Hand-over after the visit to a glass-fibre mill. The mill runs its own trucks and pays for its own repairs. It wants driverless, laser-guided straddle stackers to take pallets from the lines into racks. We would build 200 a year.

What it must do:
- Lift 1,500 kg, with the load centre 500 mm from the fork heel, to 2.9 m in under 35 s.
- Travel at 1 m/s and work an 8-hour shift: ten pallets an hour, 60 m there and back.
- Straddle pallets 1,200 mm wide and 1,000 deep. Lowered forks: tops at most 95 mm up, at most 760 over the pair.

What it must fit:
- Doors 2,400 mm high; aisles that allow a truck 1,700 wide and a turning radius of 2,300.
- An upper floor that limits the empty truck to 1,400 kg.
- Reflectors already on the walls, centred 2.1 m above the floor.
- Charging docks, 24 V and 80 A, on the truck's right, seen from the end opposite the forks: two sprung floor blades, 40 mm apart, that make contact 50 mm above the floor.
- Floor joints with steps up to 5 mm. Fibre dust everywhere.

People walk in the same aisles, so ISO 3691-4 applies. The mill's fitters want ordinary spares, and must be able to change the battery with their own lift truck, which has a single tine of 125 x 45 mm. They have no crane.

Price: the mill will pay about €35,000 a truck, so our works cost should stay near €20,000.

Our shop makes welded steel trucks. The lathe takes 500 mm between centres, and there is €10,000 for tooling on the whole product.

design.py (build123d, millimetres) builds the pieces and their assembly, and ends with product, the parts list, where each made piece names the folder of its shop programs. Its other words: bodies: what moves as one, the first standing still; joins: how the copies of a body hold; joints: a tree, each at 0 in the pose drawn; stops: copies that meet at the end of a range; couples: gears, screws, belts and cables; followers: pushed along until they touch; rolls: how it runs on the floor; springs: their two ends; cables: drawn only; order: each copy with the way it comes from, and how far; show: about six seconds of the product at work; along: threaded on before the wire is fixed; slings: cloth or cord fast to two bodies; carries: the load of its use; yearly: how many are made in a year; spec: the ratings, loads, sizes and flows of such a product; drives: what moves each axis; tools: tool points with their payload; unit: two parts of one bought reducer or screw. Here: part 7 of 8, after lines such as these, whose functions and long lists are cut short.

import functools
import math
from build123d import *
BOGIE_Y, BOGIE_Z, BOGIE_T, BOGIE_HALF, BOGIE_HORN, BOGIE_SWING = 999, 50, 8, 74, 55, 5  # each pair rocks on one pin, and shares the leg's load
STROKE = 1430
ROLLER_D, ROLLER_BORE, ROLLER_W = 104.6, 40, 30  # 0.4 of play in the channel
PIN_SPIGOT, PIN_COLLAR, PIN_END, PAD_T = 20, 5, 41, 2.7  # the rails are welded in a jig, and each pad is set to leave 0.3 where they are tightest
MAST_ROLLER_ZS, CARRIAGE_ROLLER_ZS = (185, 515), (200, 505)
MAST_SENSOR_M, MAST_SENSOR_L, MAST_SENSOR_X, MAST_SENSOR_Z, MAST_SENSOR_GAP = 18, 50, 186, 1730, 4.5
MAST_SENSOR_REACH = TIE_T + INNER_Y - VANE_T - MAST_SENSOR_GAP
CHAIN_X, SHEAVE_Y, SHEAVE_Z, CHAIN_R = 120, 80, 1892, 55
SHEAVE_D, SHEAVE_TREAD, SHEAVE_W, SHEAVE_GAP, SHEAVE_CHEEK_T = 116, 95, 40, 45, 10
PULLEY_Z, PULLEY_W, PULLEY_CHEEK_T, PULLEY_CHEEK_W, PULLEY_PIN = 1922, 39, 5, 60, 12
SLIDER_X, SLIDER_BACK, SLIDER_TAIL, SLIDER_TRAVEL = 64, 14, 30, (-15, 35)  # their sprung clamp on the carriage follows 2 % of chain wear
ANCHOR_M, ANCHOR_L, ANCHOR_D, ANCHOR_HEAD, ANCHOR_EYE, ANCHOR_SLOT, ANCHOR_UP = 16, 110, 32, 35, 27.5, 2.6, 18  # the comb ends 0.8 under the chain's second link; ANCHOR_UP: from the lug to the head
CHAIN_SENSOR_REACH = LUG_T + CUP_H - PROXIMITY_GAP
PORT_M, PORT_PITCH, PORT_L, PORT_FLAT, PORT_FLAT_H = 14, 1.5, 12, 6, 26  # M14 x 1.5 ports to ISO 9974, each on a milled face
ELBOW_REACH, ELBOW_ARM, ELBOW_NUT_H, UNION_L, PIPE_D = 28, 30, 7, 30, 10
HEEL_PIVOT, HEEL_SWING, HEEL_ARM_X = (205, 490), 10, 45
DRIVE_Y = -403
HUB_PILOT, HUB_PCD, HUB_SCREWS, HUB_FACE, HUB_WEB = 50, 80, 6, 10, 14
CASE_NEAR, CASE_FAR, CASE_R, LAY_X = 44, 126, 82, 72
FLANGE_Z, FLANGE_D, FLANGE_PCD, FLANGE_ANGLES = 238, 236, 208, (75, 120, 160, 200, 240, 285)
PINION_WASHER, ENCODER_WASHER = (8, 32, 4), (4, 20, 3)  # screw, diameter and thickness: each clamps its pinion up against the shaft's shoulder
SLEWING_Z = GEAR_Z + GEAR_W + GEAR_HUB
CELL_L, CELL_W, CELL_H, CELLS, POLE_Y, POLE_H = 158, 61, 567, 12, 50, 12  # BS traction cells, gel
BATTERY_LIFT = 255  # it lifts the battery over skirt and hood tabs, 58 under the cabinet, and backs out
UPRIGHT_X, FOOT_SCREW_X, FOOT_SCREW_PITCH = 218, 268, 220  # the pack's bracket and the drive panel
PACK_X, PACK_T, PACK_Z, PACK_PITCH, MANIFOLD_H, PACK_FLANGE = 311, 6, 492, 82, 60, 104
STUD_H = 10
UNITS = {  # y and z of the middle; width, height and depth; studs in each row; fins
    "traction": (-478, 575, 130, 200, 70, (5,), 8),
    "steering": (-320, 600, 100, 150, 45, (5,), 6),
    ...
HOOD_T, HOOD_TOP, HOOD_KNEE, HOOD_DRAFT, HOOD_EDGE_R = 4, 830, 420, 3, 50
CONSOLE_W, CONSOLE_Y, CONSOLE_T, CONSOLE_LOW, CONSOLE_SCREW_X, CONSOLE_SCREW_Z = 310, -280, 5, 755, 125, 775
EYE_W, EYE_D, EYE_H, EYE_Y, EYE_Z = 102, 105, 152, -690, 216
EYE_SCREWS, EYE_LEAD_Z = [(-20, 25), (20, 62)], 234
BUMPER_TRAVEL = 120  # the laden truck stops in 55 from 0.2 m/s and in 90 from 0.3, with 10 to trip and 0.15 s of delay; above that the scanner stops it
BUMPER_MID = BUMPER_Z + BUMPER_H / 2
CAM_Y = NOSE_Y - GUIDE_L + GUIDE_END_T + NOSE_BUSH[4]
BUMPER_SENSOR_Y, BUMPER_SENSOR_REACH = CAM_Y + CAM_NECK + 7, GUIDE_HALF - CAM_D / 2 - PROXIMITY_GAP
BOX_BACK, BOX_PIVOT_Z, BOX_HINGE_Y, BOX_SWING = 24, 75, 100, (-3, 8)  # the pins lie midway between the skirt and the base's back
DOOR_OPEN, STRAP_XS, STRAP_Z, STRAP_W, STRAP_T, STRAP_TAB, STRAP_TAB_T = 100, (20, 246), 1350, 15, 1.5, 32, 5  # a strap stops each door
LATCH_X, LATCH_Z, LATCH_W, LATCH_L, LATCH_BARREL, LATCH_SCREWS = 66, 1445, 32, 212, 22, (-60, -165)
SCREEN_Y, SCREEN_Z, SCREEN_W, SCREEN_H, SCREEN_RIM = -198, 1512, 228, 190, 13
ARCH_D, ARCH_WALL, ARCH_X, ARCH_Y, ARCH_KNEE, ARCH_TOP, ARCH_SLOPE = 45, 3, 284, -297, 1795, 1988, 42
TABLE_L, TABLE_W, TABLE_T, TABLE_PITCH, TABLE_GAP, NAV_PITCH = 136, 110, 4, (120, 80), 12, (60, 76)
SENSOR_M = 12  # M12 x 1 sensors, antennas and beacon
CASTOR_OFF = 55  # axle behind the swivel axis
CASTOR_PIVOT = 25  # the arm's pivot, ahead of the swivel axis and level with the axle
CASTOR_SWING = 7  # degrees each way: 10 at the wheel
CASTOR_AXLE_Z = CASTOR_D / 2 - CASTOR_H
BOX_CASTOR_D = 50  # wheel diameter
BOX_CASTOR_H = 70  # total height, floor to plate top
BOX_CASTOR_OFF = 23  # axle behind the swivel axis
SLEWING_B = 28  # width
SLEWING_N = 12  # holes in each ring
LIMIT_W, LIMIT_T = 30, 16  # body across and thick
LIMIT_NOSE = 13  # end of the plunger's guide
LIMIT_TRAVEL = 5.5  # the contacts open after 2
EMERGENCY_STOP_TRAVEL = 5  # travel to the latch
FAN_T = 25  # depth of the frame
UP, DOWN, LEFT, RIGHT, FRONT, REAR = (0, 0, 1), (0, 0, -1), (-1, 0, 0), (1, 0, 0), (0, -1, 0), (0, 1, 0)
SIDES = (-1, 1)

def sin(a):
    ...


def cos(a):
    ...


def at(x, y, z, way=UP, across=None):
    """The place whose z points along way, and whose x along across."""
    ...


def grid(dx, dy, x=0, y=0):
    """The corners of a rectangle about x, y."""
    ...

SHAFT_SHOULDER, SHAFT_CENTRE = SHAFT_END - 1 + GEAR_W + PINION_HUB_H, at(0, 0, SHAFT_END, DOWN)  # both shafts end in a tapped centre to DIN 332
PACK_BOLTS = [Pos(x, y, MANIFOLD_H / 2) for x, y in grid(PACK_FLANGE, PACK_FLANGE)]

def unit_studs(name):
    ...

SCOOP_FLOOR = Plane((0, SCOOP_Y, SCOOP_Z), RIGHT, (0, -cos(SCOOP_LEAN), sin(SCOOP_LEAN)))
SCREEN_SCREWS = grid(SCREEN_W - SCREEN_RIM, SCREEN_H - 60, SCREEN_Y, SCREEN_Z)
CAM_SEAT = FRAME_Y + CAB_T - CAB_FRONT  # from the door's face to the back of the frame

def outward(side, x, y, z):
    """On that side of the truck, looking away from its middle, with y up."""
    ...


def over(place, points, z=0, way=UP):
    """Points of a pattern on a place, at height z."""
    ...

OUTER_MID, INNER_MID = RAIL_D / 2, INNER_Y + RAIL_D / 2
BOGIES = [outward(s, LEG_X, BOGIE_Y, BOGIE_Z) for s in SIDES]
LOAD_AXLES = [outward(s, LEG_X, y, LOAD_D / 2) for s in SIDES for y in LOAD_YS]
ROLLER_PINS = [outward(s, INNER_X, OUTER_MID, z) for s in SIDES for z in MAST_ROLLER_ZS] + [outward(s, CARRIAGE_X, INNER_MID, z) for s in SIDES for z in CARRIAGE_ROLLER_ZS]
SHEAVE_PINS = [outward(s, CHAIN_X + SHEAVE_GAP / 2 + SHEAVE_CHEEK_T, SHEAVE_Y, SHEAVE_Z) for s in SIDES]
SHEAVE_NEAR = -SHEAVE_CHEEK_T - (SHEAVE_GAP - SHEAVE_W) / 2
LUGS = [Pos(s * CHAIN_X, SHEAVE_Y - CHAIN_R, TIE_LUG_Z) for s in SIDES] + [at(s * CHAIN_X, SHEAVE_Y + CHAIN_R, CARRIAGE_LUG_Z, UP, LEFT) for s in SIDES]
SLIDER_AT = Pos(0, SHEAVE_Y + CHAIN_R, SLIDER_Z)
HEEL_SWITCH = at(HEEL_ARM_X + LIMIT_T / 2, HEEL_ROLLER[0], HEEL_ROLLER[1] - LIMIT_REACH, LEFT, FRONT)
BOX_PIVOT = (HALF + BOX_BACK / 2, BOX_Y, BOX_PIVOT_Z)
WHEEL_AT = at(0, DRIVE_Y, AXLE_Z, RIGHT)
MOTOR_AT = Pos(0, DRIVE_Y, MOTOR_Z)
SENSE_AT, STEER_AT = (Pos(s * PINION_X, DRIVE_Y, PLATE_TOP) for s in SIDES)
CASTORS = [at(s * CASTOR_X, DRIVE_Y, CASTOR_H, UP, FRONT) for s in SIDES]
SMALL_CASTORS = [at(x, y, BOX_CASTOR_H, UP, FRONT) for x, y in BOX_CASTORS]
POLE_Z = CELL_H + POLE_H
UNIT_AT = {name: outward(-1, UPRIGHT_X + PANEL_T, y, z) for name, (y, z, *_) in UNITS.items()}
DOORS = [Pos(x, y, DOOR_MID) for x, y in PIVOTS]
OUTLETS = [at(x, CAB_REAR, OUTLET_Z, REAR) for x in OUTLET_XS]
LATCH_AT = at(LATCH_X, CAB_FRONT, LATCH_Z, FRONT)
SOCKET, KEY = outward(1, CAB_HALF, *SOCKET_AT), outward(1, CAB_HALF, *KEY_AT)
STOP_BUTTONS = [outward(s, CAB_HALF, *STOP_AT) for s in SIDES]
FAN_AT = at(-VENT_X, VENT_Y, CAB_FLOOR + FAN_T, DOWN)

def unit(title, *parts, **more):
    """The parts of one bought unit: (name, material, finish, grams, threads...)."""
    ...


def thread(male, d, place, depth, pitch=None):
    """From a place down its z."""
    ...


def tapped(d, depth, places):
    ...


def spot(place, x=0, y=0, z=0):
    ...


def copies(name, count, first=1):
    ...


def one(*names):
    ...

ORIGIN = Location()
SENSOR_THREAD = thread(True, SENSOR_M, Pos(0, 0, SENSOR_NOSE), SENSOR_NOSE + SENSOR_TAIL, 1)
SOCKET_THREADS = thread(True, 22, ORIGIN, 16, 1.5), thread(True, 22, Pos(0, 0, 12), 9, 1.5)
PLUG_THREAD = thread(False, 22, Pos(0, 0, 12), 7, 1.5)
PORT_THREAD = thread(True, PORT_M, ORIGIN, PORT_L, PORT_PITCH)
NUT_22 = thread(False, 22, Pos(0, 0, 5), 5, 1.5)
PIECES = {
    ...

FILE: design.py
    **unit("servo motor 24 V, 400 W, 3000 rpm, 1.27 N m, with encoder and planetary reducer 40:1", ("Steering reducer", "steel", "aluminium", 2900), ("Steering output", "steel", "steel", 900, *tapped(PINION_WASHER[0], 19, [SHAFT_CENTRE])),
           ("Steering stator", "steel", "black paint", 1100), ("Steering rotor", "steel", "steel", 400)),
    **unit("absolute multiturn safety encoder 58, SSI and sin/cos, PL d, 24 V, on a square flange", ("Angle encoder", "aluminium", "aluminium", 550), ("Angle encoder shaft", "steel", "steel", 140, *tapped(ENCODER_WASHER[0], 10, [SHAFT_CENTRE]))),
    **unit("hydraulic rod seal 36 x 46 x 7, polyurethane u-cup, 400 bar", ("U-cup", "polyurethane 93 shore a", "blue", 4.32)),
    **unit("hydraulic piston seal 40 x 30 x 7, polyurethane, single-acting, 400 bar", ("Piston seal", "polyurethane 93 shore a", "blue", 3.69)),
    **unit("piston wear ring 40 x 37 x 9.7, split, filled PTFE", ("Wear ring", "PTFE", "#6b5a3a plastic", 4), flexible=True),
    **unit("rod wiper 36 x 44 x 5/7, rubber NBR in a steel case", ("Wiper", "rubber NBR", "black rubber", 7)),
    **unit("breather plug M6 with a sintered core", ("Breather", "brass", "brass", 1, thread(True, 6, ORIGIN, 6))),
    **unit("adjustable elbow with hose-burst valve, M14 x 1.5 to 10 mm pipe, with lock nut and O-ring, 250 bar", ("Burst valve", "steel", "zinc steel", 130, thread(True, PORT_M, Pos(0, 0, ELBOW_NUT_H), PORT_L + ELBOW_NUT_H, PORT_PITCH)),
           ("Elbow nut", "steel", "zinc steel", 10, thread(False, PORT_M, Pos(0, 0, ELBOW_NUT_H), ELBOW_NUT_H, PORT_PITCH))),
    **unit("one-screw pipe clamp for 10 mm pipe, DIN 3015", ("Pipe clamp", "PP", "green plastic", 20)),
    **unit("straight union M14 x 1.5, with captive seal, 250 bar", ("Hose union", "steel", "zinc steel", 65, PORT_THREAD)),
    **unit("hydraulic power pack 24 V, 2200 W, 7.5 l/min, relief 180 bar, with check and proportional lowering valves, 6 l tank",
           ("Pack manifold", "aluminium", "aluminium", 5000, *tapped(10, 20, [at(UPRIGHT_X + PACK_T - PACK_X, k * PACK_PITCH / 2, 0, LEFT) for k in SIDES]), thread(False, PORT_M, at(35, 65, 0, REAR), PORT_L + 3, PORT_PITCH), *tapped(6, 12, PACK_BOLTS)),
           ("Pack tank", "HDPE", "white plastic", 4950), ("Pack motor", "steel", "black paint", 11000)),  # the tank is weighed with its oil
    **unit("end link of leaf chain BL534", ("Chain end", "alloy steel", "blackened steel", 20)),
    **unit("anchor pin 6 x 32 for leaf chain BL534, hardened", ("Chain pin", "alloy steel", "blackened steel", 10)),
    **unit("draw-wire encoder 2 m, absolute, CAN, 24 V", ("Draw-wire encoder", "aluminium", "black paint", 700)),
    **unit("draw-wire end fitting M5", ("Wire end", "stainless steel 303", "stainless steel", 6, thread(True, 5, ORIGIN, 8))),
    **unit("safety limit switch with roller plunger, IP67, 2 NC with positive opening, 24 V, with its lead", ("Limit switch", "zinc", "yellow paint", 120), ("Limit plunger", "stainless steel 304", "stainless steel", 12)),
    **unit("inductive safety sensor M12 x 1, 70 long, flush, range 4, 24 V, two OSSD outputs", ("Chain sensor", "brass", "chrome", 40, thread(True, SENSOR_M, ORIGIN, CHAIN_SENSOR_REACH, 1))),
    **unit("inductive safety sensor M12 x 1, 70 long, flush, range 4, IP69K, 24 V, two OSSD outputs", ("Bumper sensor", "brass", "chrome", 40, thread(True, SENSOR_M, ORIGIN, BUMPER_SENSOR_REACH, 1))),
    **unit("inductive safety sensor M18 x 1, flush, range 8, 24 V, two OSSD outputs", ("Mast sensor", "brass", "chrome", 70, thread(True, MAST_SENSOR_M, ORIGIN, MAST_SENSOR_REACH, 1))),
    **unit("diffuse photo sensor M12 x 1, 24 V, PNP", ("Photo sensor", "brass", "red plastic", 25, SENSOR_THREAD)),
    **unit("safety edge 26 x 18, 680 long, on an aluminium carrier, 8k2", ("Safety edge", "aluminium", "black rubber", 380)),
    **unit("flexible safety contact strip 145 x 5, made to length, 8k2, with its lead", ("Loop skin", "rubber NBR", "#f6c211 rubber", 600), flexible=True),
    **unit("sensor junction box, 6 ports with M12 glands for 3 to 6.5 mm, 24 V", ("Junction box", "PA6", "black plastic", 200)),
    **unit("valve-regulated gel traction cell 3 PzVB, 2 V, 210 Ah", ("Cell", "PP", "grey plastic", 16200, *tapped(10, 20, over(ORIGIN, [(0, k * POLE_Y) for k in SIDES], POLE_Z))), ("Cell valve", "PP", "orange plastic", 12)),
    **unit("cell connector 35 mm2, 61 mm, insulated", ("Cell link", "copper", "black rubber", 75)),
    **unit("insulated pole screw M10 x 18", ("Pole screw", "steel", "black plastic", 35, thread(True, 10, ORIGIN, 18))),
    **unit("cable lug 35 mm2, M10", ("Battery lug", "copper", "tin", 25)),
    **unit("cable lug 25 mm2, M8", ("Contact lug", "copper", "tin", 15)),
    **unit("servo drive 24 V, 80 A, peak 240 A, CAN, with STO and brake output", ("Traction drive", "aluminium", "aluminium", 2200)),
    **unit("servo drive 24 V, 20 A, peak 60 A, CAN, with STO and SSI input", ("Steering drive", "aluminium", "aluminium", 700)),
    **unit("pump motor controller 24 V, 200 A, CAN, with an output for a proportional valve", ("Pump controller", "aluminium", "aluminium", 1300)),
    **unit("contactor 24 V, 250 A, with auxiliary contact", ("Contactor", "PA6", "black plastic", 700)),
    **unit("bolt-down battery fuse 32 V, 200 A, in its holder", ("Main fuse", "PA6", "black plastic", 140)),
    **unit("fuse block 24 V with negative bar: 160 A, 100 A, 30 A, 16 A", ("Fuse block", "PA6", "black plastic", 500)),
    **unit("signal junction box, 20 ports, 24 V", ("Signal box", "PA6", "grey plastic", 300)),
    **unit("battery disconnect switch 24 V, 250 A, with palm knob", ("Disconnect", "PA6", "black plastic", 420, thread(True, 22, Pos(0, 0, 8), 8 + CONSOLE_T, 1.5), thread(True, 10, Pos(0, 0, 30), 14)), ("Disconnect nut", "brass", "zinc steel", 12, NUT_22),
           ("Disconnect knob", "PA6", "#d81e3c plastic", 70, thread(False, 10, Pos(0, 0, 31), 13))),
    **unit("hand pendant 24 V with jog wheel and enabling switch", ("Pendant", "ABS", "#f6c211 plastic", 520), ("Jog wheel", "ABS", "black plastic", 25), ("Cord sleeve", "PA6", "black plastic", 15)),
    **unit("circular socket M22, 8 poles, keyed, 24 V", ("Pendant socket", "zinc", "chrome", 35, *SOCKET_THREADS), ("Socket nut", "brass", "chrome", 12, NUT_22)),
    **unit("circular plug M22, 8 poles, keyed, 24 V", ("Pendant plug", "zinc", "chrome", 45, PLUG_THREAD)),
    **unit("circular harness socket M22, keyed, 24 V, 16 A", ("Harness socket", "zinc", "black paint", 35, *SOCKET_THREADS), ("Harness nut", "brass", "chrome", 12, NUT_22)),
    **unit("circular harness plug M22 with conduit adaptor, keyed, 24 V, 16 A", ("Harness plug", "PA6", "black plastic", 40, PLUG_THREAD)),
    **unit("battery connector 175 A, 24 V, two poles: both halves, held by their sprung contacts", ("Battery socket", "PC", "red plastic", 130), ("Battery plug", "PC", "red plastic", 130)),
    **unit("safety laser scanner 270 deg, 24 V, two OSSD outputs", ("Safety scanner", "aluminium", "#fbd80a paint", 900, *tapped(5, 10, [outward(s, EYE_W / 2, y, z) for s in SIDES for y, z in EYE_SCREWS])),
           ("Safety scanner optics", "PC", "black plastic", 300)),
    **unit("navigation laser scanner 360 deg, 24 V, 10 W, Ethernet", ("Navigator base", "aluminium", "#2fb5a8 paint", 250, *tapped(5, 9, over(ORIGIN, grid(*NAV_PITCH), 0, DOWN))), ("Navigator body", "ABS", "#2c2848 plastic", 300),
           ("Navigator window", "acrylic", "#c81414 plastic", 200), ("Navigator cap", "ABS", "#2c2848 plastic", 50)),
    **unit("sounder beacon 24 V, 3 W", ("Beacon", "ABS", "white plastic", 180, thread(True, SENSOR_M, ORIGIN, 7, 1)), ("Beacon lens", "PC", "#e0202c plastic", 60)),
    **unit("amber LED light bar 24 V, 1.5 W", ("Indicator", "PC", "#ffb060 plastic", 40)),
    **unit("WLAN antenna with knuckle, M12 x 1 bulkhead", ("Antenna", "PA6", "black plastic", 45, thread(True, SENSOR_M, ORIGIN, 12, 1))),
    **unit("swing-handle cabinet latch, quarter turn", ("Latch body", "zinc", "chrome", 260, *tapped(5, 8, [at(0, down, 0, DOWN) for down in LATCH_SCREWS])),
           ("Latch handle", "zinc", "#8b88a8 paint", 150, thread(False, 5, at(0, 0, -CAM_SEAT - 2.8, DOWN), 12))),
    **unit("touch panel 8 inch, 24 V, 8 W", ("Touch panel", "ABS", "dark grey plastic", 850, *tapped(4, 7, [at(y - SCREEN_Y, z - SCREEN_Z, 0, DOWN) for y, z in SCREEN_SCREWS])), ("Touch glass", "glass", "#9db8d8 plastic", 80)),
    **unit("panel key switch 22 mm, 2 positions, maintained, 1 NO + 1 NC", ("Key switch", "pa6", "black plastic", 12, thread(True, 22, Pos(0, 0, -2), 14, 1.5)), ("Key switch nut", "pa6", "grey plastic", 2.5, thread(False, 22, Pos(0, 0, -2), 4.87, 1.5)),
           ("Key switch lock", "zinc alloy", "chrome", 24), ("Key switch contacts", "pa6", "grey plastic", 31)),
    **unit("emergency stop button 22 mm, 40 mm head, twist release, 2 NC", ("Stop button body", "pa6", "black plastic", 14, thread(True, 22, Pos(0, 0, -0.5), 12.5, 1.5)), ("Stop button head", "pa6", "red plastic", 14),
           ("Stop button nut", "pa6", "grey plastic", 4, thread(False, 22, Pos(0, 0, -2), 6, 1.5)), ("Stop button contacts", "pa6", "grey plastic", 28)),
    **unit("axial fan 120 x 120 x 25, 24 V, 135 m3/h", ("Fan frame", "pbt, glass-filled", "black plastic", 101.5), ("Fan rotor", "pbt, glass-filled", "dark grey plastic", 70)),
    **unit("finger guard for a 120 fan", ("Fan guard", "PA6", "black plastic", 20)),
    **unit("large washer M5, ISO 7093, 5.3 x 15 x 1.2", ("Mast guard washer", "steel", "zinc steel", 1.5)),
    **unit("large washer M6, ISO 7093, 6.4 x 18 x 1.6", ("Large washer", "steel", "zinc steel", 2.8)),
    **unit("rubber cable bush for a 12 mm hole, 12 long", ("Small bush", "rubber", "black rubber", 1.3)),
    **unit("rubber cable bush for a 16 mm hole, 22 long", ("Long bush", "rubber", "black rubber", 2.8)),
    **unit("rubber cable bush for a 20 mm hole, 6 long", ("Tray bush", "rubber", "black rubber", 1.4)),
    **unit("rubber cable bush for a 22 mm hole, 10 long", ("Arch bush", "rubber", "black rubber", 2.1)),
    **unit("rubber cable bush for a 32 mm hole, 12 long", ("Box bush", "rubber", "black rubber", 3.7)),
    **unit("fan filter 120 with mat", ("Vent filter", "ABS", "black plastic", 50)),
    **unit("inertial sensor, CAN, 24 V", ("Inertial sensor", "aluminium", "orange paint", 110)),
    **unit("isolated DC/DC converter 24 V to 24 V, 10 A, for top-hat rail", ("Converter", "aluminium", "aluminium", 750)),
    **unit("circuit breaker 24 V, 6 A, for top-hat rail", ("Breaker", "PA6", "white plastic", 110)),
    **unit("programmable safety controller 24 V, 28 inputs, four 8k2 inputs, two encoder inputs, 8 outputs, for top-hat rail", ("Safety controller", "PA6", "yellow plastic", 520)),
    **unit("WLAN client 24 V, for top-hat rail", ("Radio client", "aluminium", "dark grey paint", 500)),
    **unit("Ethernet switch, 5 ports, 24 V, for top-hat rail", ("Ethernet switch", "aluminium", "dark grey paint", 200)),
    **unit("plug-in terminal block, 5 ways, 24 A, for top-hat rail", ("Terminal block", "PA6", "grey plastic", 45)),
    **unit("top-hat rail 35 x 7.5, IEC 60715, 250 long", ("DIN rail", "zinc steel", "zinc steel", 85)),
    **unit("fanless vehicle computer 24 V, 35 W, CAN and Ethernet", ("Computer", "aluminium", "black paint", 2100)),
    **unit("CAN input and output module 24 V, 16 inputs, two of them for counting, 8 outputs of 2 A, on a flange", ("IO module", "PA6", "black plastic", 250)),
    **unit("rubber grommet for a 32 mm hole, 3 mm panel", ("Floor grommet", "rubber", "black rubber", 5), flexible=True),
    **unit("nylon cable gland with lock nut, M20 x 1.5, with inserts for 5 to 13 mm", ("Outlet gland", "PA6", "black plastic", 10, thread(True, 20, ORIGIN, 8, 1.5)), ("Outlet nut", "PA6", "black plastic", 2, thread(False, 20, Pos(0, 0, 6), 6, 1.5))),
    **unit("door check strap, polyester webbing 15 wide, with an eye at each end", ("Door strap", "webbing", "black", 7), flexible=True),
}


def roller_fixings(first):
    return [copy for name in ("Roller pin", "Mast roller inner ring", "Roller circlip", "Side pad", "Side pad screw", "Side pad lock screw") for copy in copies(name, 4, first)]


def anchor_parts(k):
    return [f"{name}-{k}" for name in ("Chain anchor", "Chain end", "Chain pin", "Chain circlip", "Anchor lock nut", "Anchor nut")]


def bogie_parts(k):
    return [copy for name, count in (("Bogie plate", 2), ("Load axle", 2), ("Roller sleeve", 2), ("Roller shim", 4), ("Load bearing inner ring", 4)) for copy in copies(name, count, count * (k - 1) + 1)]


BODIES = {
    "chassis": one("Bulkhead"),
    "steering": one("Slewing inner ring", "Ring gear", "Gearbox case", "Motor adaptor", "Traction stator", "Brake body", "Brake plate", "Brake release", "Traction encoder")
    + copies("Gear screw", SLEWING_N) + copies("Gearbox screw", 6) + copies("Adaptor screw", 4) + copies("Motor screw", 4) + copies("Brake screw", 3),
    "drive wheel": one("Gearbox output", "Wheel hub", "Drive tyre") + copies("Hub screw", HUB_SCREWS),
    "layshaft": one("Gearbox layshaft"),
    "traction rotor": one("Gearbox input", "Traction rotor", "Brake rotor", "Traction encoder disc", "Encoder hub screw"),
    "steering pinion": one("Steering output", "Steering pinion", "Pinion set screw", "Pinion washer", "Pinion end screw"),
    "steering rotor": one("Steering rotor"),
    "encoder pinion": one("Angle encoder shaft", "Encoder pinion", "Encoder set screw", "Encoder washer", "Encoder end screw"),
    "inner mast": one("Left inner rail", "Right inner rail", "Foot bar", "Head plate", "Head band", "Mast flag", "Mast vane", "Pulley keeper", "Pulley pin", "Pulley circlip", "Wire end") + copies("Flag screw", 3) + roller_fixings(1)
    + [copy for name in ("Piston rod", "Piston stud", "Piston", "Piston seal", "Wear ring", "Piston washer", "Piston screw", "Rod collar", "Rod screw", "Chain keeper", "Pulley cheek", "Carriage stop", "Sheave pin", "Sheave circlip") for copy in copies(name, 2)]
    + [copy for name in ("Sheave cheek", "Stop screw", "Sheave bearing inner ring", "Sheave spacer") for copy in copies(name, 4)],
    "carriage": one("Lower fork bar", "Upper fork bar", "Heel shelf", "Limit switch", "Junction box") + roller_fixings(5) + anchor_parts(3) + anchor_parts(4) + copies("Fork strap", 4) + copies("Photo sensor", 2, 3)
    + [copy for name in ("Carriage plate", "Anchor lug", "Fork shank", "Fork knee", "Fork blade", "Shank cap", "Fork nose", "Fork tip plate", "Heel lug", "Hinge pin", "Hinge circlip", "Spring spigot", "Heel spring", "Heel switch screw", "Switch washer", "Switch nut",
                         "Junction screw", "Small bush", "Lead lug", "Slider pin", "Lead spring") for copy in copies(name, 2)],
    "lead slider": ["Lead slider-1", "Lead clamp-3"] + copies("Clamp screw", 2, 3) + copies("Large washer", 4, 7) + copies("Clamp nut", 2),
    "heel plate": one("Heel plate") + copies("Heel arm", 2) + copies("Spring spigot", 2, 3),
    "bumper": one("Bumper plate", "Bumper rib", "Bumper nut") + copies("Bumper screw", 3) + copies("Loop screw", 8) + copies("Loop nut", 8)
    + [copy for name in ("Bumper loop", "Loop skin", "Push rod", "Bumper cam", "Cam set screw") for copy in copies(name, 2)],
    "side box": one("Side box base", "Side box cover", "Insulator") + ["Contactor-2"] + copies("Small castor screw", 8)
    + [copy for name in ("Box ear", "Cover screw", "Small castor plate", "Insulator washer", "Insulator screw", "Contact shoe", "Shoe screw", "Contact sleeve", "Contact lug", "Contact screw", "Contactor screw") for copy in copies(name, 2)],
    "left door": one("Left door", "Door strip", "Door gasket") + ["Strap tab-3", "Strap washer-3", "Strap screw-3"],
    "right door": one("Right door", "Latch body") + ["Door gasket-2", "Strap tab-4", "Strap washer-4", "Strap screw-4"] + copies("Latch screw", 2),
    "latch": one("Latch handle", "Latch tongue") + ["Latch screw-3"],
    "cable pulley": one("Cable pulley"),
    "fan": one("Fan rotor"),
    "key": one("Key switch lock"),
    **{f"stop button {k}": [f"Stop button head-{k}"] for k in (1, 2)},
    **{f"sheave {k}": [f"Sheave-{k}", *copies("Sheave bearing outer ring", 2, 2 * k - 1)] for k in (1, 2)},
    **{f"mast roller {k}": [f"Mast roller-{k}"] for k in range(1, 9)},
    **{f"load roller {k}": [f"Load roller-{k}", *copies("Load bearing outer ring", 2, 2 * k - 1)] for k in range(1, 5)},
    **{f"{name.lower()} wheel {k}": [f"{name} wheel-{k}"] for name in ("Castor", "Small castor") for k in (1, 2)},
    **{f"small castor fork {k}": [f"Small castor fork-{k}"] for k in (1, 2)},
    **{f"castor fork {k}": [f"Castor fork-{k}", f"Castor spring-{k}"] for k in (1, 2)},
    **{f"castor arm {k}": [f"Castor arm-{k}"] for k in (1, 2)},
    **{f"bogie {k}": bogie_parts(k) for k in (1, 2)},
    **{f"slack chain {k}": [*anchor_parts(k), f"Slack cup-{k}", f"Slack disc-{k}"] for k in (1, 2)},
    "switch plunger": one("Limit plunger"),
}


def hinge(body, parent, where, axis, **more):
    return {"name": body, "type": "hinge", "on": parent, "moves": body, "at": where, "axis": axis, **more}


def slide(name, body, parent, where, axis, travel, start=0, **more):
    return {"name": name, "type": "slide", "on": parent, "moves": body, "at": where, "axis": axis, "range": [start, travel], **more}


JOINTS = [
    hinge("steering", "chassis", [0, DRIVE_Y, SLEWING_Z + SLEWING_B / 2], UP, range=[-90, 90]),
    hinge("drive wheel", "steering", spot(WHEEL_AT), RIGHT),
    hinge("layshaft", "steering", [LAY_X, DRIVE_Y, FLANGE_Z], UP),
    hinge("traction rotor", "steering", spot(MOTOR_AT), UP),
    hinge("steering pinion", "chassis", spot(STEER_AT), UP),
    hinge("steering rotor", "chassis", spot(STEER_AT, z=130), UP),
    hinge("encoder pinion", "chassis", spot(SENSE_AT), UP),
    slide("lift", "inner mast", "chassis", [0, OUTER_MID, MAST_ROLLER_ZS[0]], UP, STROKE),
    slide("carriage", "carriage", "inner mast", [0, INNER_MID, CARRIAGE_ROLLER_ZS[0]], UP, STROKE),
    hinge("heel plate", "carriage", [0, *HEEL_PIVOT], LEFT, range=[0, HEEL_SWING]),
    *[slide(f"slack chain {k}", f"slack chain {k}", "chassis", spot(lug), DOWN, ANCHOR_UP, holds_by="load") for k, lug in enumerate(LUGS[:2], 1)],  # the chain's pull holds it up
    slide("lead slider", "lead slider", "carriage", spot(SLIDER_AT), UP, SLIDER_TRAVEL[1], SLIDER_TRAVEL[0], holds_by="load"),  # the leads' pull holds it against its springs
    slide("bumper", "bumper", "chassis", [0, CAM_Y, BUMPER_MID], REAR, BUMPER_TRAVEL),
    hinge("side box", "chassis", list(BOX_PIVOT), FRONT, range=list(BOX_SWING), holds_by="load"),  # the floor lifts it, and it falls back
    hinge("right door", "chassis", spot(DOORS[1]), UP, range=[0, DOOR_OPEN], after={"latch": 90}),
    hinge("left door", "chassis", spot(DOORS[0]), DOWN, range=[0, DOOR_OPEN], after={"latch": 90, "right door": 60}),
    hinge("latch", "right door", spot(LATCH_AT), FRONT, range=[0, 90], holds_by=one("Latch handle", "Latch body")),
    hinge("cable pulley", "inner mast", [0, SHEAVE_Y, PULLEY_Z], RIGHT),
    hinge("key", "chassis", spot(KEY), RIGHT, range=[-90, 0], holds_by=one("Key switch lock", "Key switch")),
    *[slide(f"stop button {k}", f"stop button {k}", "chassis", spot(STOP_BUTTONS[k - 1]), (-s, 0, 0), EMERGENCY_STOP_TRAVEL) for k, s in enumerate(SIDES, 1)],
    hinge("fan", "chassis", spot(FAN_AT, z=FAN_T / 2), UP),
    *[hinge(f"sheave {k}", "inner mast", spot(pin, z=SHEAVE_NEAR - SHEAVE_W / 2), RIGHT) for k, pin in enumerate(SHEAVE_PINS, 1)],
    *[hinge(f"mast roller {k}", "inner mast" if k < 5 else "carriage", spot(pin, z=PIN_COLLAR + ROLLER_W / 2), RIGHT) for k, pin in enumerate(ROLLER_PINS, 1)],
    *[hinge(f"bogie {k}", "chassis", spot(bogie), RIGHT, range=[-BOGIE_SWING, BOGIE_SWING], holds_by="load") for k, bogie in enumerate(BOGIES, 1)],
    *[hinge(f"load roller {k}", f"bogie {(k + 1) // 2}", spot(axle), RIGHT) for k, axle in enumerate(LOAD_AXLES, 1)],
    *[joint for k, place in enumerate(CASTORS, 1) for joint in (
        hinge(f"castor fork {k}", "chassis", spot(place), UP),
        hinge(f"castor arm {k}", f"castor fork {k}", spot(place, CASTOR_PIVOT, 0, CASTOR_AXLE_Z), RIGHT, range=[-CASTOR_SWING, CASTOR_SWING]),
        hinge(f"castor wheel {k}", f"castor arm {k}", spot(place, -CASTOR_OFF, 0, CASTOR_AXLE_Z), RIGHT))],
    *[joint for k, place in enumerate(SMALL_CASTORS, 1) for joint in (
        hinge(f"small castor fork {k}", "side box", spot(place), UP),
        hinge(f"small castor wheel {k}", f"small castor fork {k}", spot(place, -BOX_CASTOR_OFF, 0, BOX_CASTOR_D / 2 - BOX_CASTOR_H), RIGHT))],
    slide("switch plunger", "switch plunger", "carriage", spot(HEEL_SWITCH, 0, LIMIT_NOSE, LIMIT_T / 2), DOWN, LIMIT_TRAVEL),
]


def join(how, base, *others):
    return [[other, base, how] for other in others]


def pairs(how, a, b, count, per=1):
    """Each copy of b takes per copies of a."""
    return [[f"{a}-{k + 1}", f"{b}-{k // per + 1}", how] for k in range(count)]


# Frames are MAG welded with fillets, the forks' mitres through their whole wall; cabinet, doors and arch are TIG welded and ground.
# Screws and set screws without a lock nut are set with medium thread locker.
JOINS = [
    *join("weld", "Bulkhead-1", *one("Skirt", "Battery floor", "Cross beam"), *copies("Leg", 2), *copies("Outer rail", 2)),
    *join("weld", "Skirt-1", *one("Deck", "Partition", "Battery floor"), *copies("Hood tab", 4), *copies("Bumper ear", 2), *copies("Box lug", 2)),
    *join("weld", "Deck-1", "Partition-1", *copies("Drive post", 4)),
    *join("weld", "Cross beam-1", *copies("Leg", 2), *copies("Outer rail", 2), *copies("Cylinder pad", 2), *copies("Rail rib", 4)), *pairs("weld", "Rail rib", "Outer rail", 4, 2),
    *pairs("weld", "Leg cheek", "Leg", 4, 2), *pairs("weld", "Leg cheek", "Leg cap", 4, 2), *pairs("weld", "Tip bar", "Leg cap", 2),
    *join("weld", "Mast tie-1", *copies("Outer rail", 2), *copies("Anchor ledge", 4)),
    *pairs("weld", "Cabinet mount", "Outer rail", 2),
    *join("weld", "Left inner rail-1", "Foot bar-1", "Head plate-1", *copies("Roller pin", 2)),
    *join("weld", "Right inner rail-1", "Foot bar-1", "Head plate-1", "Mast vane-1", *copies("Roller pin", 2, 3)),
    *join("weld", "Head plate-1", "Head band-1", *copies("Sheave cheek", 4), *copies("Pulley cheek", 2)), *pairs("weld", "Sheave cheek", "Chain keeper", 4, 2), *pairs("weld", "Pulley cheek", "Pulley keeper", 2, 2),
    *join("weld", "Carriage plate-1", *copies("Roller pin", 2, 5)), *join("weld", "Carriage plate-2", *copies("Roller pin", 2, 7)),
    *join("weld", "Lower fork bar-1", "Heel shelf-1", *copies("Carriage plate", 2), *copies("Fork shank", 2), *copies("Anchor lug", 2), *copies("Spring spigot", 2)),
    *join("weld", "Upper fork bar-1", *copies("Carriage plate", 2), *copies("Fork shank", 2), *copies("Heel lug", 2), *copies("Lead lug", 2)),
    *join("weld", "Heel plate-1", *copies("Heel arm", 2), *copies("Spring spigot", 2, 3)), *join("weld", "Side box base-1", *copies("Box ear", 2)),
    *pairs("weld", "Fork strap", "Fork shank", 4, 2), *pairs("weld", "Fork strap", "Fork blade", 4, 2), *pairs("weld", "Guide foot", "Bumper guide", 2), *pairs("weld", "Guide nose", "Bumper guide", 2),
    *pairs("weld", "Fork knee", "Fork shank", 2), *pairs("weld", "Fork blade", "Fork knee", 2), *pairs("weld", "Shank cap", "Fork shank", 2), *pairs("weld", "Fork nose", "Fork blade", 2),
    *pairs("weld", "Fork tip plate", "Fork blade", 2), *pairs("weld", "Fork tip plate", "Fork nose", 2),
    *pairs("weld", "Cylinder base", "Barrel", 2), *pairs("weld", "Cylinder neck", "Barrel", 2),
    *join("weld", "Tray floor-1", *copies("Tray wall", 2)), *join("weld", "Tray wall-1", "Tray wall-2", "Tray stirrup-2"), *join("weld", "Tray wall-2", "Tray stirrup-1"),
    *join("weld", "Cabinet shell-1", *one("Cabinet floor", "Cabinet roof", "Door frame")), *join("weld", "Door frame-1", *one("Cabinet floor", "Cabinet roof"), *copies("Strap tab", 2)),
    *join("weld", "Left door-1", "Door strip-1", "Strap tab-3"), *join("weld", "Right door-1", "Strap tab-4"), *join("weld", "Guard plate-1", "Scanner holder-1"),
    *pairs("weld", "Arch leg", "Arch foot", 2), *pairs("weld", "Arch shoulder", "Arch leg", 2),
    *join("weld", "Arch crown-1", "Scanner table-1", "Beacon plate-1", *copies("Arch shoulder", 2)),
    *pairs("press", "Load bearing outer ring", "Load roller", 8, 2), *pairs("press", "Sheave bearing outer ring", "Sheave", 4, 2),
    *pairs("press", "Cell valve", "Cell", CELLS), *pairs("press", "Wiper", "Gland", 2),
    *[[f"Load axle-{k + a}", f"Bogie plate-{k + b}", "press"] for k in (1, 3) for a in (0, 1) for b in (0, 1)],
    *pairs("press", "Guide sleeve", "Guide foot", 2), *pairs("press", "Foot bush", "Guide sleeve", 2), *pairs("press", "Nose bush", "Guide nose", 2), *pairs("glue", "Loop skin", "Bumper loop", 2),
    *join("press", "Tray wall-1", "Tray bush-2"), *join("press", "Tray wall-2", "Tray bush-1"), *join("press", "Cabinet roof-1", *copies("Arch bush", 2)),
    *join("press", "Wheel hub-1", "Drive tyre-1"), *join("glue", "Touch panel-1", "Touch glass-1"),
    *join("press", "Cabinet floor-1", "Door pin-1", "Door pin-3", *copies("Floor nut", 6)), *join("press", "Cabinet roof-1", "Door pin-2", "Door pin-4", *copies("Roof nut", 8)),
    *join("press", "Drive panel-1", *copies("Panel nut", 20)), *join("press", "Rail plate-1", *copies("Backplate nut", 4)),
    *join("press", "Cabinet shell-1", *copies("Plate standoff", 8), *copies("Mast guard nut", 3)), *join("press", "Computer plate-1", *copies("Board standoff", 4), *copies("Backplate nut", 4, 5)),
    *pairs("press", "Small bush", "Fork shank", 2), *join("press", "Skirt-1", *copies("Small bush", 3, 3), *copies("Small bush", 2, 8), "Box bush-1"), *join("press", "Arch crown-1", *copies("Small bush", 2, 6)),
    *[[f"Long bush-{k}", wall, "press"] for k, wall in enumerate(("Bulkhead-1", "Deck-1", "Leg-1", "Bulkhead-1", "Deck-1", "Leg-2"), 1)],
    *join("press", "Pack manifold-1", "Pack tank-1"),  # as sold, its neck is pushed over a sealed spigot and held by a band clamp
    *join("glue", "Left door-1", "Door gasket-1"), *join("glue", "Right door-1", "Door gasket-2"),
    *join("snap", "DIN rail-1", *one("Converter", "Safety controller", "Radio client"), *copies("Breaker", 2)), *join("snap", "DIN rail-2", "Ethernet switch-1", *copies("Terminal block", 6)),
    *join("rests", "Tray floor-1", *copies("Cell", CELLS)), *join("rests", "Cradle-1", "Pendant-1"), *pairs("glue", "Piston", "Piston rod", 2),
]


def put(names, way=None, travel=300):
    """One step: a copy, or a list of copies that come in together."""
    return {"put": [names] if isinstance(names, str) else names, **({"from": way, "travel": travel} if way else {})}


def along(names, *moves):
    return {"put": [names] if isinstance(names, str) else names, "path": moves}


def group(name, *steps):
    return {"group": name, "steps": list(steps)}


def both(name, travel=60, count=1, first=1, way=1):
    """The left copies from the left, then the right ones from the right; way -1 for the other way round."""
    return [put(copies(name, count, first + k * count), (s * way, 0, 0), travel) for k, s in enumerate(SIDES)]


def bearings_in(wheel, bearing, k, side, *between):
    """A wheel with its two bearings, as a group."""
    outer, inner = ([f"{bearing} outer ring-{n}", f"{bearing} inner ring-{n}"] for n in (2 * k - 1, 2 * k))
    return group(f"{wheel} {k}", put(f"{wheel}-{k}"), put(outer, (side, 0, 0), 30), *[put(copy, (-side, 0, 0), 90) for copy in between], put(inner, (-side, 0, 0), 30))


def rollers_on(first):
    return [step for k, s in enumerate(SIDES) for n in [first + 2 * k] for step in (
        put(copies("Mast roller", 2, n) + copies("Mast roller inner ring", 2, n), (s, 0, 0), 60), put(copies("Roller circlip", 2, n), (s, 0, 0), 20), put(copies("Side pad", 2, n), (s, 0, 0), 20),
        put(copies("Side pad screw", 2, n), (-s, 0, 0), 60), put(copies("Side pad lock screw", 2, n), (-s, 0, 0), 60))]


def anchor(k, *more):
    return group(f"anchor {k}", put(f"Chain anchor-{k}"), put(f"Chain end-{k}", UP, 40), put(f"Chain pin-{k}", RIGHT if k < 3 else LEFT, 45), put(f"Chain circlip-{k}", FRONT if k < 3 else REAR, 30), *more)


def bogie(k, side):
    """Its rollers go onto the axles between the two plates; then it goes up between the leg's cheeks."""
    out, back, rollers = (side, 0, 0), (-side, 0, 0), (2 * k - 1, 2 * k)
    return [
        *[bearings_in("Load roller", "Load bearing", n, side, f"Roller sleeve-{n}") for n in rollers],
        group(f"bogie {k}", put(f"Bogie plate-{2 * k}"), put(copies("Load axle", 2, 2 * k - 1), out, 20), put([f"Roller shim-{2 * n}" for n in rollers], out, 100), *[put(f"@Load roller {n}", out, 100) for n in rollers],
              put([f"Roller shim-{2 * n - 1}" for n in rollers], out, 20), put(f"Bogie plate-{2 * k - 1}", out, 20)),
        put(f"@bogie {k}", DOWN, 120), put(f"Bogie pin-{k}", out, 140), put(f"Bogie circlip-{k}", back, 20),
    ]


def strap_screws(count, first):
    return [put(copies(name, count, first), UP, 20) for name in ("Strap washer", "Strap screw")]


def cylinder(k):
    return [
        group(f"rod {k}", put(f"Piston rod-{k}"), put(f"Piston stud-{k}", DOWN, 60), put(f"Piston-{k}", DOWN, 50), put(f"Wear ring-{k}", DOWN, 40), put(f"Piston seal-{k}", DOWN, 20), put(f"Piston washer-{k}", DOWN, 20), put(f"Piston screw-{k}", DOWN, 80)),
        group(f"guide {k}", put(f"Rod guide-{k}"), put(f"O-ring-{k}", DOWN, 20), put(f"U-cup-{k}", UP, 20)), group(f"gland {k}", put(f"Gland-{k}"), put(f"Wiper-{k}", UP, 20)),
        group(f"cylinder {k}", put(f"Barrel-{k}"), put(f"Cylinder base-{k}", DOWN, 30), put(f"Cylinder neck-{k}", UP, 30), put(f"@rod {k}", UP, 1750), put(f"@guide {k}", UP, 180), put(f"@gland {k}", UP, 150),
              put(f"Breather-{k}", REAR, 20), put(f"Cylinder ring-{k}", DOWN, 1700)),
        along(f"@cylinder {k}", (0, 0, 20), (0, 200, 0)),
    ]


ORDER = [
    # Chassis weldment
    put("Bulkhead-1"), put("Cross beam-1", REAR), put(copies("Leg", 2), REAR), *both("Outer rail", 500), put(copies("Cylinder pad", 2), REAR, 200), put(copies("Rail rib", 4), REAR, 100),
    put("Leg cheek-1", LEFT, 30), put("Leg cheek-2", RIGHT, 30), put("Leg cheek-3", LEFT, 30), put("Leg cheek-4", RIGHT, 30), put(copies("Leg cap", 2), REAR), put(copies("Tip bar", 2), UP, 30),
    put("Skirt-1", FRONT, 100), put("Battery floor-1", DOWN, 100), put("Deck-1", UP, 700), put("Partition-1", DOWN, 200), put(copies("Drive post", 4), UP, 50), put(copies("Hood tab", 4), UP, 50), *both("Bumper ear"), put(copies("Box lug", 2), RIGHT, 50),
    put("Mast tie-1", FRONT, 50), put(copies("Anchor ledge", 4), REAR, 50), put(copies("Cabinet mount", 2), FRONT, 100),
    put(["Long bush-1", "Long bush-4", *copies("Small bush", 2, 3)], FRONT, 30), put(["Long bush-2", "Long bush-5"], UP, 30), put("Long bush-3", LEFT, 30), put("Long bush-6", RIGHT, 30), put("Box bush-1", LEFT, 30), *both("Small bush", 30, first=8),
    # Running gear
    along(copies("Photo sensor", 2), (0, -10, 0), (0, 0, -100)), *bogie(1, -1), *bogie(2, 1), *both("Safety edge"), *both("Edge screw", count=3),
    put(copies("Castor shim", 2), DOWN, 200), put([f"Castor {part}-{k}" for part in ("plate", "fork", "arm", "spring", "wheel") for k in (1, 2)], DOWN, 200), put(copies("Castor screw", 8), DOWN, 40),
    # Drive unit
    group("wheel", put("Wheel hub-1"), put("Drive tyre-1", LEFT, 90)),
    group("steering motor", put(one("Steering reducer", "Steering output", "Steering stator", "Steering rotor")), put("Steering pinion-1", DOWN, 60), put("Pinion washer-1", DOWN, 20), put("Pinion end screw-1", DOWN, 40),
          put("Pinion set screw-1", (cos(10), sin(10), 0), 60)),

    group("angle encoder", put(one("Angle encoder", "Angle encoder shaft")), put("Encoder pinion-1", DOWN, 60), put("Encoder washer-1", DOWN, 20), put("Encoder end screw-1", DOWN, 40), put("Encoder set screw-1", (cos(10), sin(10), 0), 60)),
    group("drive unit", put("Drive plate-1"), put(one("Slewing outer ring", "Slewing inner ring"), DOWN, 40), put(copies("Slewing screw", SLEWING_N), DOWN, 50),
          put("Ring gear-1", DOWN, 40), put(copies("Gear screw", SLEWING_N), DOWN, 50),
          put(one("Gearbox case", "Gearbox output", "Gearbox layshaft", "Gearbox input"), DOWN, 120), put(copies("Gearbox screw", 6), DOWN, 220), put("@wheel", LEFT, 300), put(copies("Hub screw", HUB_SCREWS), LEFT, 60),
          put("Motor adaptor-1", UP, 40), put(copies("Adaptor screw", 4), UP, 50), put(one("Traction stator", "Traction rotor"), UP, 80), put(copies("Motor screw", 4), UP, 280),
          put(one("Brake body", "Brake plate", "Brake rotor", "Brake release"), UP, 90), put(one("Traction encoder", "Traction encoder disc"), UP, 60), put(copies("Brake screw", 3), UP, 110), put("Encoder hub screw-1", RIGHT, 60),
          put("@steering motor", UP, 400), put("@angle encoder", UP, 400), put(copies("Reducer screw", 8), UP, 320), put("Hood stay-1", FRONT, 100), put(copies("Stay screw", 2), UP, 40)),
    # Cylinders
    *cylinder(1), *cylinder(2), put(copies("Ring screw", 4), FRONT, 40), *both("Pad set screw", 40), *[put([f"Burst valve-{k}", f"Elbow nut-{k}"], (s, 0, 0), 60) for k, s in enumerate(SIDES, 1)],
    group("tee", put("Tee block-1"), put("Hose union-1", DOWN, 30), put("Hose union-2", UP, 30), put("Hose union-3", FRONT, 30)), put("@tee", FRONT, 100), put(copies("Tee screw", 2), FRONT, 60),
    put(copies("Pipe clamp", 2), FRONT, 50), put(copies("Pipe clamp screw", 2), FRONT, 50),
    # Carriage and inner mast
    group("heel flap", put("Heel plate-1"), put(copies("Heel arm", 2), FRONT, 50), put(copies("Spring spigot", 2, 3), FRONT, 30)),
    group("carriage", put("Lower fork bar-1"), put(copies("Carriage plate", 2), FRONT, 50), put("Upper fork bar-1", REAR, 50), *both("Roller pin", count=2, first=5), put(copies("Anchor lug", 2) + copies("Lead lug", 2), FRONT, 150), put("Heel shelf-1", REAR, 50), put(copies("Heel lug", 2) + copies("Spring spigot", 2), REAR, 50),
          put(copies("Fork shank", 2), REAR, 100), put(copies("Fork knee", 2), REAR, 100), put(copies("Fork blade", 2), REAR, 100), put(copies("Shank cap", 2), UP, 30), put(copies("Fork nose", 2), REAR, 30), put(copies("Fork tip plate", 2), UP, 30),
          put(["Fork strap-1", "Fork strap-3"], LEFT, 30), put(["Fork strap-2", "Fork strap-4"], RIGHT, 30),
          *rollers_on(5), along(copies("Photo sensor", 2, 3), (0, -10, 0), (0, 0, -60)),
          put(one("Limit switch", "Limit plunger"), REAR, 100), put(copies("Heel switch screw", 2), LEFT, 40), put(copies("Switch washer", 2), RIGHT, 30), put(copies("Switch nut", 2), RIGHT, 30),
          put(copies("Heel spring", 2), REAR, 100), put("@heel flap", REAR, 150), *both("Hinge pin", 30), *both("Hinge circlip", 20, way=-1), *both("Small bush", 30, way=-1),
          put("Junction box-1", FRONT, 150), put(copies("Junction screw", 2), FRONT, 150),
          put("Lead slider-1", FRONT, 150), put(copies("Lead spring", 2), FRONT, 150), along(copies("Slider pin", 2), (0, 0, -122), (0, -150, 0)),
          put("Lead clamp-3", FRONT, 150), put(copies("Large washer", 2, 7), FRONT, 150), put(copies("Large washer", 2, 9), DOWN, 30), put(copies("Clamp screw", 2, 3), FRONT, 150), put(copies("Clamp nut", 2), REAR, 30),
          *[step for k in (3, 4) for step in (anchor(k, put(f"Anchor lock nut-{k}", DOWN, 100)), put(f"@anchor {k}", UP, 400))], put(copies("Anchor nut", 2, 3), DOWN, 60)),
    bearings_in("Sheave", "Sheave bearing", 1, -1), bearings_in("Sheave", "Sheave bearing", 2, 1),
    group("inner mast", put("Head plate-1"), put(one("Left inner rail", "Right inner rail"), DOWN, 100), put("Foot bar-1", FRONT, 100), put("Head band-1", FRONT, 200), put("Mast vane-1", FRONT, 30),
          put(copies("Sheave cheek", 4) + copies("Pulley cheek", 2), REAR, 150), put(copies("Chain keeper", 2) + one("Pulley keeper"), REAR, 150), *both("Roller pin", 160, count=2), *rollers_on(1), put("Mast flag-1", REAR, 30), put(copies("Flag screw", 3), REAR, 30),
          put("Cable pulley-1", REAR, 150), along("Pulley pin-1", (56, 0, 0), (0, 150, 0)), along("Pulley circlip-1", (-10, 0, 0), (0, 150, 0)),
          *[step for k, s in enumerate(SIDES, 1) for step in (put(f"@Sheave {k}", REAR, 150), put(copies("Sheave spacer", 2, 2 * k - 1), REAR, 150),
                                                             along(f"Sheave pin-{k}", (72 * s, 0, 0), (0, 0, -100), (-100 * s, 0, 0), (0, 150, 0)), along(f"Sheave circlip-{k}", (-10 * s, 0, 0), (0, 150, 0)))],
          put("Wire end-1", DOWN, 80), put("@carriage", DOWN, 500), put(copies("Carriage stop", 2), DOWN, 130), *both("Stop screw", 60, count=2, way=-1)),
    along("@inner mast", (0, 0, 2000)), put(copies("Rod collar", 2), UP, 60), put(copies("Rod screw", 2), UP, 80),
    *[step for k in (1, 2) for step in (anchor(k, *[put(f"{name}-{k}", DOWN, 100) for name in ("Anchor block", "Slack spring", "Slack cup", "Slack disc", "Anchor nut", "Anchor lock nut")], put(f"Chain sensor-{k}", UP, 100)), along(f"@anchor {k}", (0, 0, -60), (0, 250, 0)))],
    put(copies("Anchor block screw", 4), FRONT, 50), put("Mast sensor-1", FRONT, 50),
    put("Draw-wire encoder-1", FRONT, 100), put(copies("Wire encoder screw", 2), UP, 30), put("Lead clamp-1", REAR, 150), put("Lead clamp-2", REAR, 150), put(copies("Large washer", 2, 5), REAR, 100), put(copies("Clamp screw", 2), REAR, 100),
    # Power
    group("pack", put(one("Pack manifold", "Pack tank", "Pack motor")), put(copies("Pack flange screw", 4), UP, 30),
          put("Pack bracket-1", LEFT, 100), put(copies("Pack screw", 2), LEFT, 40), put("Hose union-4", REAR, 40)),
    put("@pack", UP, 500), put(copies("Foot screw", 2, 3), UP, 500),
    group("drive panel", put("Drive panel-1"), put(copies("Panel nut", 20), RIGHT, 20)), put("@drive panel", UP, 500), put(copies("Foot screw", 2), UP, 500),
    along(one("Traction drive", "Steering drive", "Pump controller", "Contactor", "Fuse block", "Signal box"), (-100, 0, 0), (0, 0, 600)), put(copies("Unit screw", 20), LEFT, 100),
    along("@drive unit", (0, 0, 280), (0, -500, 0)), put(copies("Post screw", 4), UP, 60),
    put(copies("Panel brace", 2), UP, 450), put(copies("Brace screw", 2), UP, 40), put(copies("Brace screw", 2, 3), LEFT, 40), put(copies("Brace nut", 2), RIGHT, 30),
    group("battery", put("Tray floor-1"), put("Tray wall-1", UP, 30), put("Tray wall-2", UP, 650), *both("Tray stirrup", 30), *[put([f"Cell-{k}", f"Cell valve-{k}"], UP, 650) for k in range(1, CELLS + 1)],
          *both("Tray bush", 20), *[along(f"Battery lug-{k}", (-12 * s, 0, 0), (0, 0, 80)) for k, s in enumerate(SIDES, 1)],
          put(copies("Cell link", CELLS - 1), UP, 80), put(copies("Pole screw", 2 * CELLS), UP, 80)),
    group("side box", put("Side box base-1"), put(copies("Box ear", 2), LEFT, 30), put([f"Small castor {part}-{k}" for part in ("plate", "fork", "wheel") for k in (1, 2)], DOWN, 40), put(copies("Small castor screw", 8), DOWN, 80),
          put("Insulator-1", UP, 130), put(copies("Insulator washer", 2), UP, 120), put(copies("Insulator screw", 2), UP, 120), put(copies("Contact shoe", 2), DOWN, 80), put(copies("Shoe screw", 2), UP, 130),
          put(copies("Contact sleeve", 2), UP, 130), put(copies("Contact lug", 2), UP, 120), put(copies("Contact screw", 2), UP, 140), put("Contactor-2", UP, 130), put(copies("Contactor screw", 2), UP, 130)),
    # Cabinet and arch
    group("arch", put("Arch crown-1"), put("Scanner table-1", UP, 30), put("Beacon plate-1", DOWN, 30), *both("Arch shoulder"), put(copies("Arch leg", 2), DOWN, 60), put(copies("Arch foot", 2), DOWN, 30),
          put(one("Beacon", "Beacon lens"), DOWN, 40), put(copies("Small bush", 2, 6), REAR, 40),
          *[put(names, (s * cos(ARCH_SLOPE), 0, sin(ARCH_SLOPE)), 40) for k, s in enumerate(SIDES) for names in (f"Indicator-{k + 1}", copies("Indicator screw", 2, 2 * k + 1))]),
    group("navigator", put(one("Navigator base", "Navigator body", "Navigator window", "Navigator cap")), put("Levelling plate-1", DOWN, 30), put(copies("Navigator screw", 4), DOWN, 30),
          put(copies("Levelling screw", 4), UP, 130), put(copies("Levelling nut", 4), DOWN, 50), put(copies("Levelling nut", 4, 5), DOWN, 50)),
    group("rail plate", put("Rail plate-1"), put(copies("Backplate nut", 4), REAR, 20), put(copies("DIN rail", 2), FRONT, 30), put(copies("Rail screw", 4), FRONT, 30),
          put(one("Converter", "Safety controller", "Radio client", "Ethernet switch") + copies("Breaker", 2) + copies("Terminal block", 6), FRONT, 30)),
    group("computer plate", put("Computer plate-1"), put(copies("Board standoff", 4) + copies("Backplate nut", 4, 5), REAR, 30), put("Computer-1", FRONT, 30), put(copies("Computer screw", 4), FRONT, 80), put("IO module-1", FRONT, 80), put(copies("Board screw", 4), FRONT, 80)),
    group("cabinet floor", put("Cabinet floor-1"), put(copies("Floor nut", 4), UP, 20), put(copies("Floor nut", 2, 5), DOWN, 20)), group("cabinet roof", put("Cabinet roof-1"), put(copies("Roof nut", 8), DOWN, 20)),
    group("door frame", put("Door frame-1"), put(copies("Strap tab", 2), REAR, 30), *strap_screws(2, 1)),
    group("cabinet", put("Cabinet shell-1"), put(copies("Plate standoff", 8), REAR, 30), put(copies("Mast guard nut", 3), FRONT, 30), put("@cabinet floor", DOWN, 50), put("@cabinet roof", UP, 30), put("@door frame", FRONT, 80),
          put(one("Touch panel", "Touch glass"), RIGHT, 60), put(copies("Screen screw", 4), LEFT, 60), put("Pendant socket-1", RIGHT, 40), put("Socket nut-1", LEFT, 40),
          along("@rail plate", (0, -10, 0), (0, 0, 25), (0, -300, 0)), along("@computer plate", (0, -10, 0), (0, 0, 25), (0, -300, 0)), put(copies("Backplate screw", 8), FRONT, 30),
          put(one("Key switch", "Key switch lock"), RIGHT, 40), put("Key switch nut-1", LEFT, 40), put("Key switch contacts-1", LEFT, 40),
          *[put([f"Stop button body-{k}", f"Stop button head-{k}"], (s, 0, 0), 40) for k, s in enumerate(SIDES, 1)], *both("Stop button nut", 40, way=-1), *both("Stop button contacts", 40, way=-1),
          along(one("Fan frame", "Fan rotor"), (0, 0, 100), (0, -250, 0)), put(copies("Vent filter", 2), DOWN, 40), put(copies("Fan screw", 4) + copies("Filter screw", 4), DOWN, 60),
          along("Fan guard-1", (0, 0, 100), (0, -250, 0)), put(copies("Fan nut", 4), UP, 20),
          along("Inertial sensor-1", (0, 0, 60), (0, -200, 0)), along(copies("Gyro screw", 2), (0, 0, 60), (0, -200, 0)), put(copies("Floor grommet", 3), DOWN, 30),
          put(copies("Outlet gland", len(OUTLETS)), REAR, 30), along(copies("Outlet nut", 4), (0, -150, 0), (100, 0, -100), (0, -200, 0)), along(copies("Outlet nut", 3, 5), (0, -150, 0), (0, 0, -100), (0, -200, 0)),
          put(copies("Antenna", 2), UP, 30), along(copies("Antenna nut", 2), (0, 0, -20), (0, -80, 0), (0, 0, -60), (0, -200, 0)),
          put("@arch", UP, 50), put(copies("Arch screw", 8), UP, 30), along(copies("Arch bush", 2), (0, 0, -60), (0, -150, 0)),
          put("@navigator", UP, 50), put(copies("Levelling nut", 4, 9), DOWN, 40), put("Pendant plug-1", RIGHT, 40)),
    along("Mast guard-1", (0, 0, 45), (0, -300, 0)), put("@cabinet", FRONT, 400), put(copies("Large washer", 4), FRONT, 30), put(copies("Cabinet screw", 4), FRONT, 30),
    put(copies("Mast guard washer", 6), REAR, 30), put(copies("Mast guard screw", 6), REAR, 30),
    group("left door", put("Left door-1"), put("Door strip-1", REAR, 30), put("Strap tab-3", REAR, 30), *strap_screws(1, 3), put("Door gasket-1", REAR, 40)),
    group("right door", put("Right door-1"), put("Strap tab-4", REAR, 30), *strap_screws(1, 4), put("Door gasket-2", REAR, 40), put(one("Latch body", "Latch handle"), FRONT, 50), put(copies("Latch screw", 2), REAR, 40), put("Latch tongue-1", REAR, 30), put("Latch screw-3", REAR, 30)),
    put(copies("Door washer", 2), FRONT, 30), put("@left door", FRONT, 50), along("@right door", (30, 0, 0), (0, -60, 0)),
    put(["Door pin-1", "Door pin-3"], DOWN, 30), put(["Door pin-2", "Door pin-4"], UP, 30),
    {"put": copies("Door strap", 2), "in_place": "tied"},
    # Bumper, side box and safety scanner
    *[step for k, s in enumerate(SIDES, 1) for step in (
        group(f"sleeve {k}", put(f"Guide sleeve-{k}"), put(f"Foot bush-{k}", FRONT, 20)),
        group(f"bumper guide {k}", put(f"Bumper guide-{k}"), put(f"Guide foot-{k}", REAR, 30), put(f"Guide nose-{k}", FRONT, 30), along(f"Nose bush-{k}", (0, 20, 0), (0, 0, 80)),
              along(f"Bumper cam-{k}", (0, 0, 80)), put(f"Bumper spring-{k}", UP, 80), put(f"@sleeve {k}", REAR, 90), put(f"Bumper sensor-{k}", (-s, 0, 0), 30)),
        put(f"@bumper guide {k}", FRONT, 50))],
    put(copies("Guide screw", 4), FRONT, 350),
    group("bumper", put("Bumper plate-1"), put("Bumper rib-1", REAR, 30), put(copies("Push rod", 2), REAR, 40), put(copies("Bumper screw", 3), FRONT, 40), put("Bumper nut-1", REAR, 40)),
    put("@bumper", FRONT, 450), put(copies("Cam set screw", 2), UP, 80),
    *[step for k, s in enumerate(SIDES, 1) for step in (group(f"loop {k}", put(f"Bumper loop-{k}"), put(f"Loop skin-{k}", (s, 0, 0), 300)), put(f"@loop {k}", (s, 0, 0), 300))],
    put(copies("Loop screw", 8), FRONT, 30), put(copies("Loop nut", 8), REAR, 30), put(copies("Loop clamp", 2), UP, 200), put(copies("Ear screw", 8), FRONT, 30),
    put("@side box", RIGHT, 100), *[step for k, s in enumerate(SIDES, 3) for step in (along(f"Hinge pin-{k}", (0, 40 * s, 0), (60, 0, 0)), along(f"Hinge circlip-{k}", (0, -10 * s, 0), (0, 0, 200)))],
    put("Side box cover-1", UP, 150), put(copies("Cover screw", 2), RIGHT, 30),
    group("guard", put("Guard plate-1"), put("Scanner holder-1", FRONT, 30), put(one("Safety scanner", "Safety scanner optics"), UP, 170), *both("Scanner screw", count=2)),
    put("@guard", UP, 250), along(copies("Guard screw", 3), (0, -200, 0), (0, 0, 300)), along("Small bush-5", (0, -15, 0), (0, 0, 200)),
    # What comes off first for service goes on last: battery, its lid, console, hood
    put("Battery socket-1", FRONT, 50), put(copies("Socket screw", 2), FRONT, 60),
    along("@battery", (0, 0, BATTERY_LIFT), (-900, 0, 0)), put(copies("Tray screw", 4), UP, 800), along("Battery lid-1", (0, 0, 9), (0, -36, 0), (0, 0, 110), (-900, 0, 0)),
    *[along(copies(name, 2), (0, -out, 0), (0, 0, 200), (0, -700, 0)) for name, out in (("Lid screw", 20), ("Lid stay screw", 60))],
    put("Battery plug-1", RIGHT, 50),
    group("console", put("Console-1"), put("Disconnect-1", DOWN, 60), put("Disconnect nut-1", UP, 40), put("Disconnect knob-1", UP, 40), put(copies("Harness socket", 3), UP, 30), put(copies("Harness nut", 3), DOWN, 30),
          put("Main fuse-1", DOWN, 40), put(copies("Fuse screw", 2), DOWN, 50)),
    put("@console", FRONT, 700), put(copies("Console screw", 2), FRONT, 30), put(copies("Harness plug", 3), UP, 30),
    group("hood", put("Hood-1"), put("Cradle-1", UP, 30), put(copies("Cradle screw", 2), UP, 40), put(copies("Cradle nut", 2), DOWN, 30),
          put("Rating plate-1", RIGHT, 30), put(copies("Rating screw", 2), (cos(HOOD_DRAFT), 0, sin(HOOD_DRAFT)), 30), put(copies("Rating nut", 2), (-cos(HOOD_DRAFT), 0, -sin(HOOD_DRAFT)), 30)),
    along("@hood", (0, 0, 130), (0, -700, 0)), *[put(copies("Hood screw", 2, 2 * k + 1), (s * cos(HOOD_DRAFT), 0, sin(HOOD_DRAFT)), 30) for k, s in enumerate(SIDES)], put("Hood screw-5", tuple(SCOOP_FLOOR.z_dir), 50), put("Guard peg-1", FRONT, 30),
    put(one("Pendant", "Jog wheel", "Cord sleeve"), UP, 60),
]


# ---- Cables

RED, BLACK, GREY, ORANGE, GREEN = (f"{colour} rubber" for colour in ("red", "black", "grey", "orange", "green"))
BEND = 3.2  # least radius, in diameters
LEAD_BOW = 50  # slack under the lead slider, for its whole travel
LANE_Y = -232  # between battery and drive plate
LOOP_Y, LOOP_Z, ARC_Z = DRIVE_Y + 18, 720, 755  # the traction leads twist above the steering axis
COIL_X, COIL_R, COIL_LOW, COIL_PITCH = 474, 17, 440, 16


def point(body, where, way):
    return [body, [round(v, 2) for v in Vector(where)], [round(v, 4) for v in Vector(way).normalized()]]


def run(radius, *corners, body="chassis"):
    """Points with their directions: straight between the corners, and round at each."""
    corners = [Vector(c) for c in corners]
    ways = [(b - a).normalized() for a, b in zip(corners, corners[1:])]
    points = [point(body, corners[0], ways[0])]
    for corner, a, b in zip(corners[1:], ways, ways[1:]):
        back = radius * math.tan(math.radians(a.get_angle(b)) / 2)
        points += [point(body, corner - a * back, a), point(body, corner + b * back, b)]
    return points + [point(body, corners[-1], ways[-1])]


def cable(d, finish, *runs):
    return {"d": d, "finish": finish, "through": [p for points in runs for p in points]}


def lead(d, finish, *corners, body="chassis"):
    return cable(d, finish, run(BEND * d, *corners, body=body))


def across(a, b, x):
    """Corners from one terminal on the drive panel to another, standing off to x."""
    return a, (x, *a[1:]), (x, *b[1:]), b


def level(a, b, z):
    """Corners from one terminal in the cabinet to another, at the height z."""
    return a, (*a[:2], z), (*b[:2], z), b


def stud(name, k, row=0):
    return spot(UNIT_AT[name], *unit_studs(name)[row][k], UNITS[name][4] + STUD_H)


def port(name, u, v):
    """On the face of a unit on the drive panel."""
    return spot(UNIT_AT[name], u, v, UNITS[name][4])


def side_port(name, v):
    """Corners from the lane into the rear side of such a unit."""
    x, y, z = spot(UNIT_AT[name], -UNITS[name][2] / 2, v, 20)
    return (x, LANE_Y, z), (x, y, z)
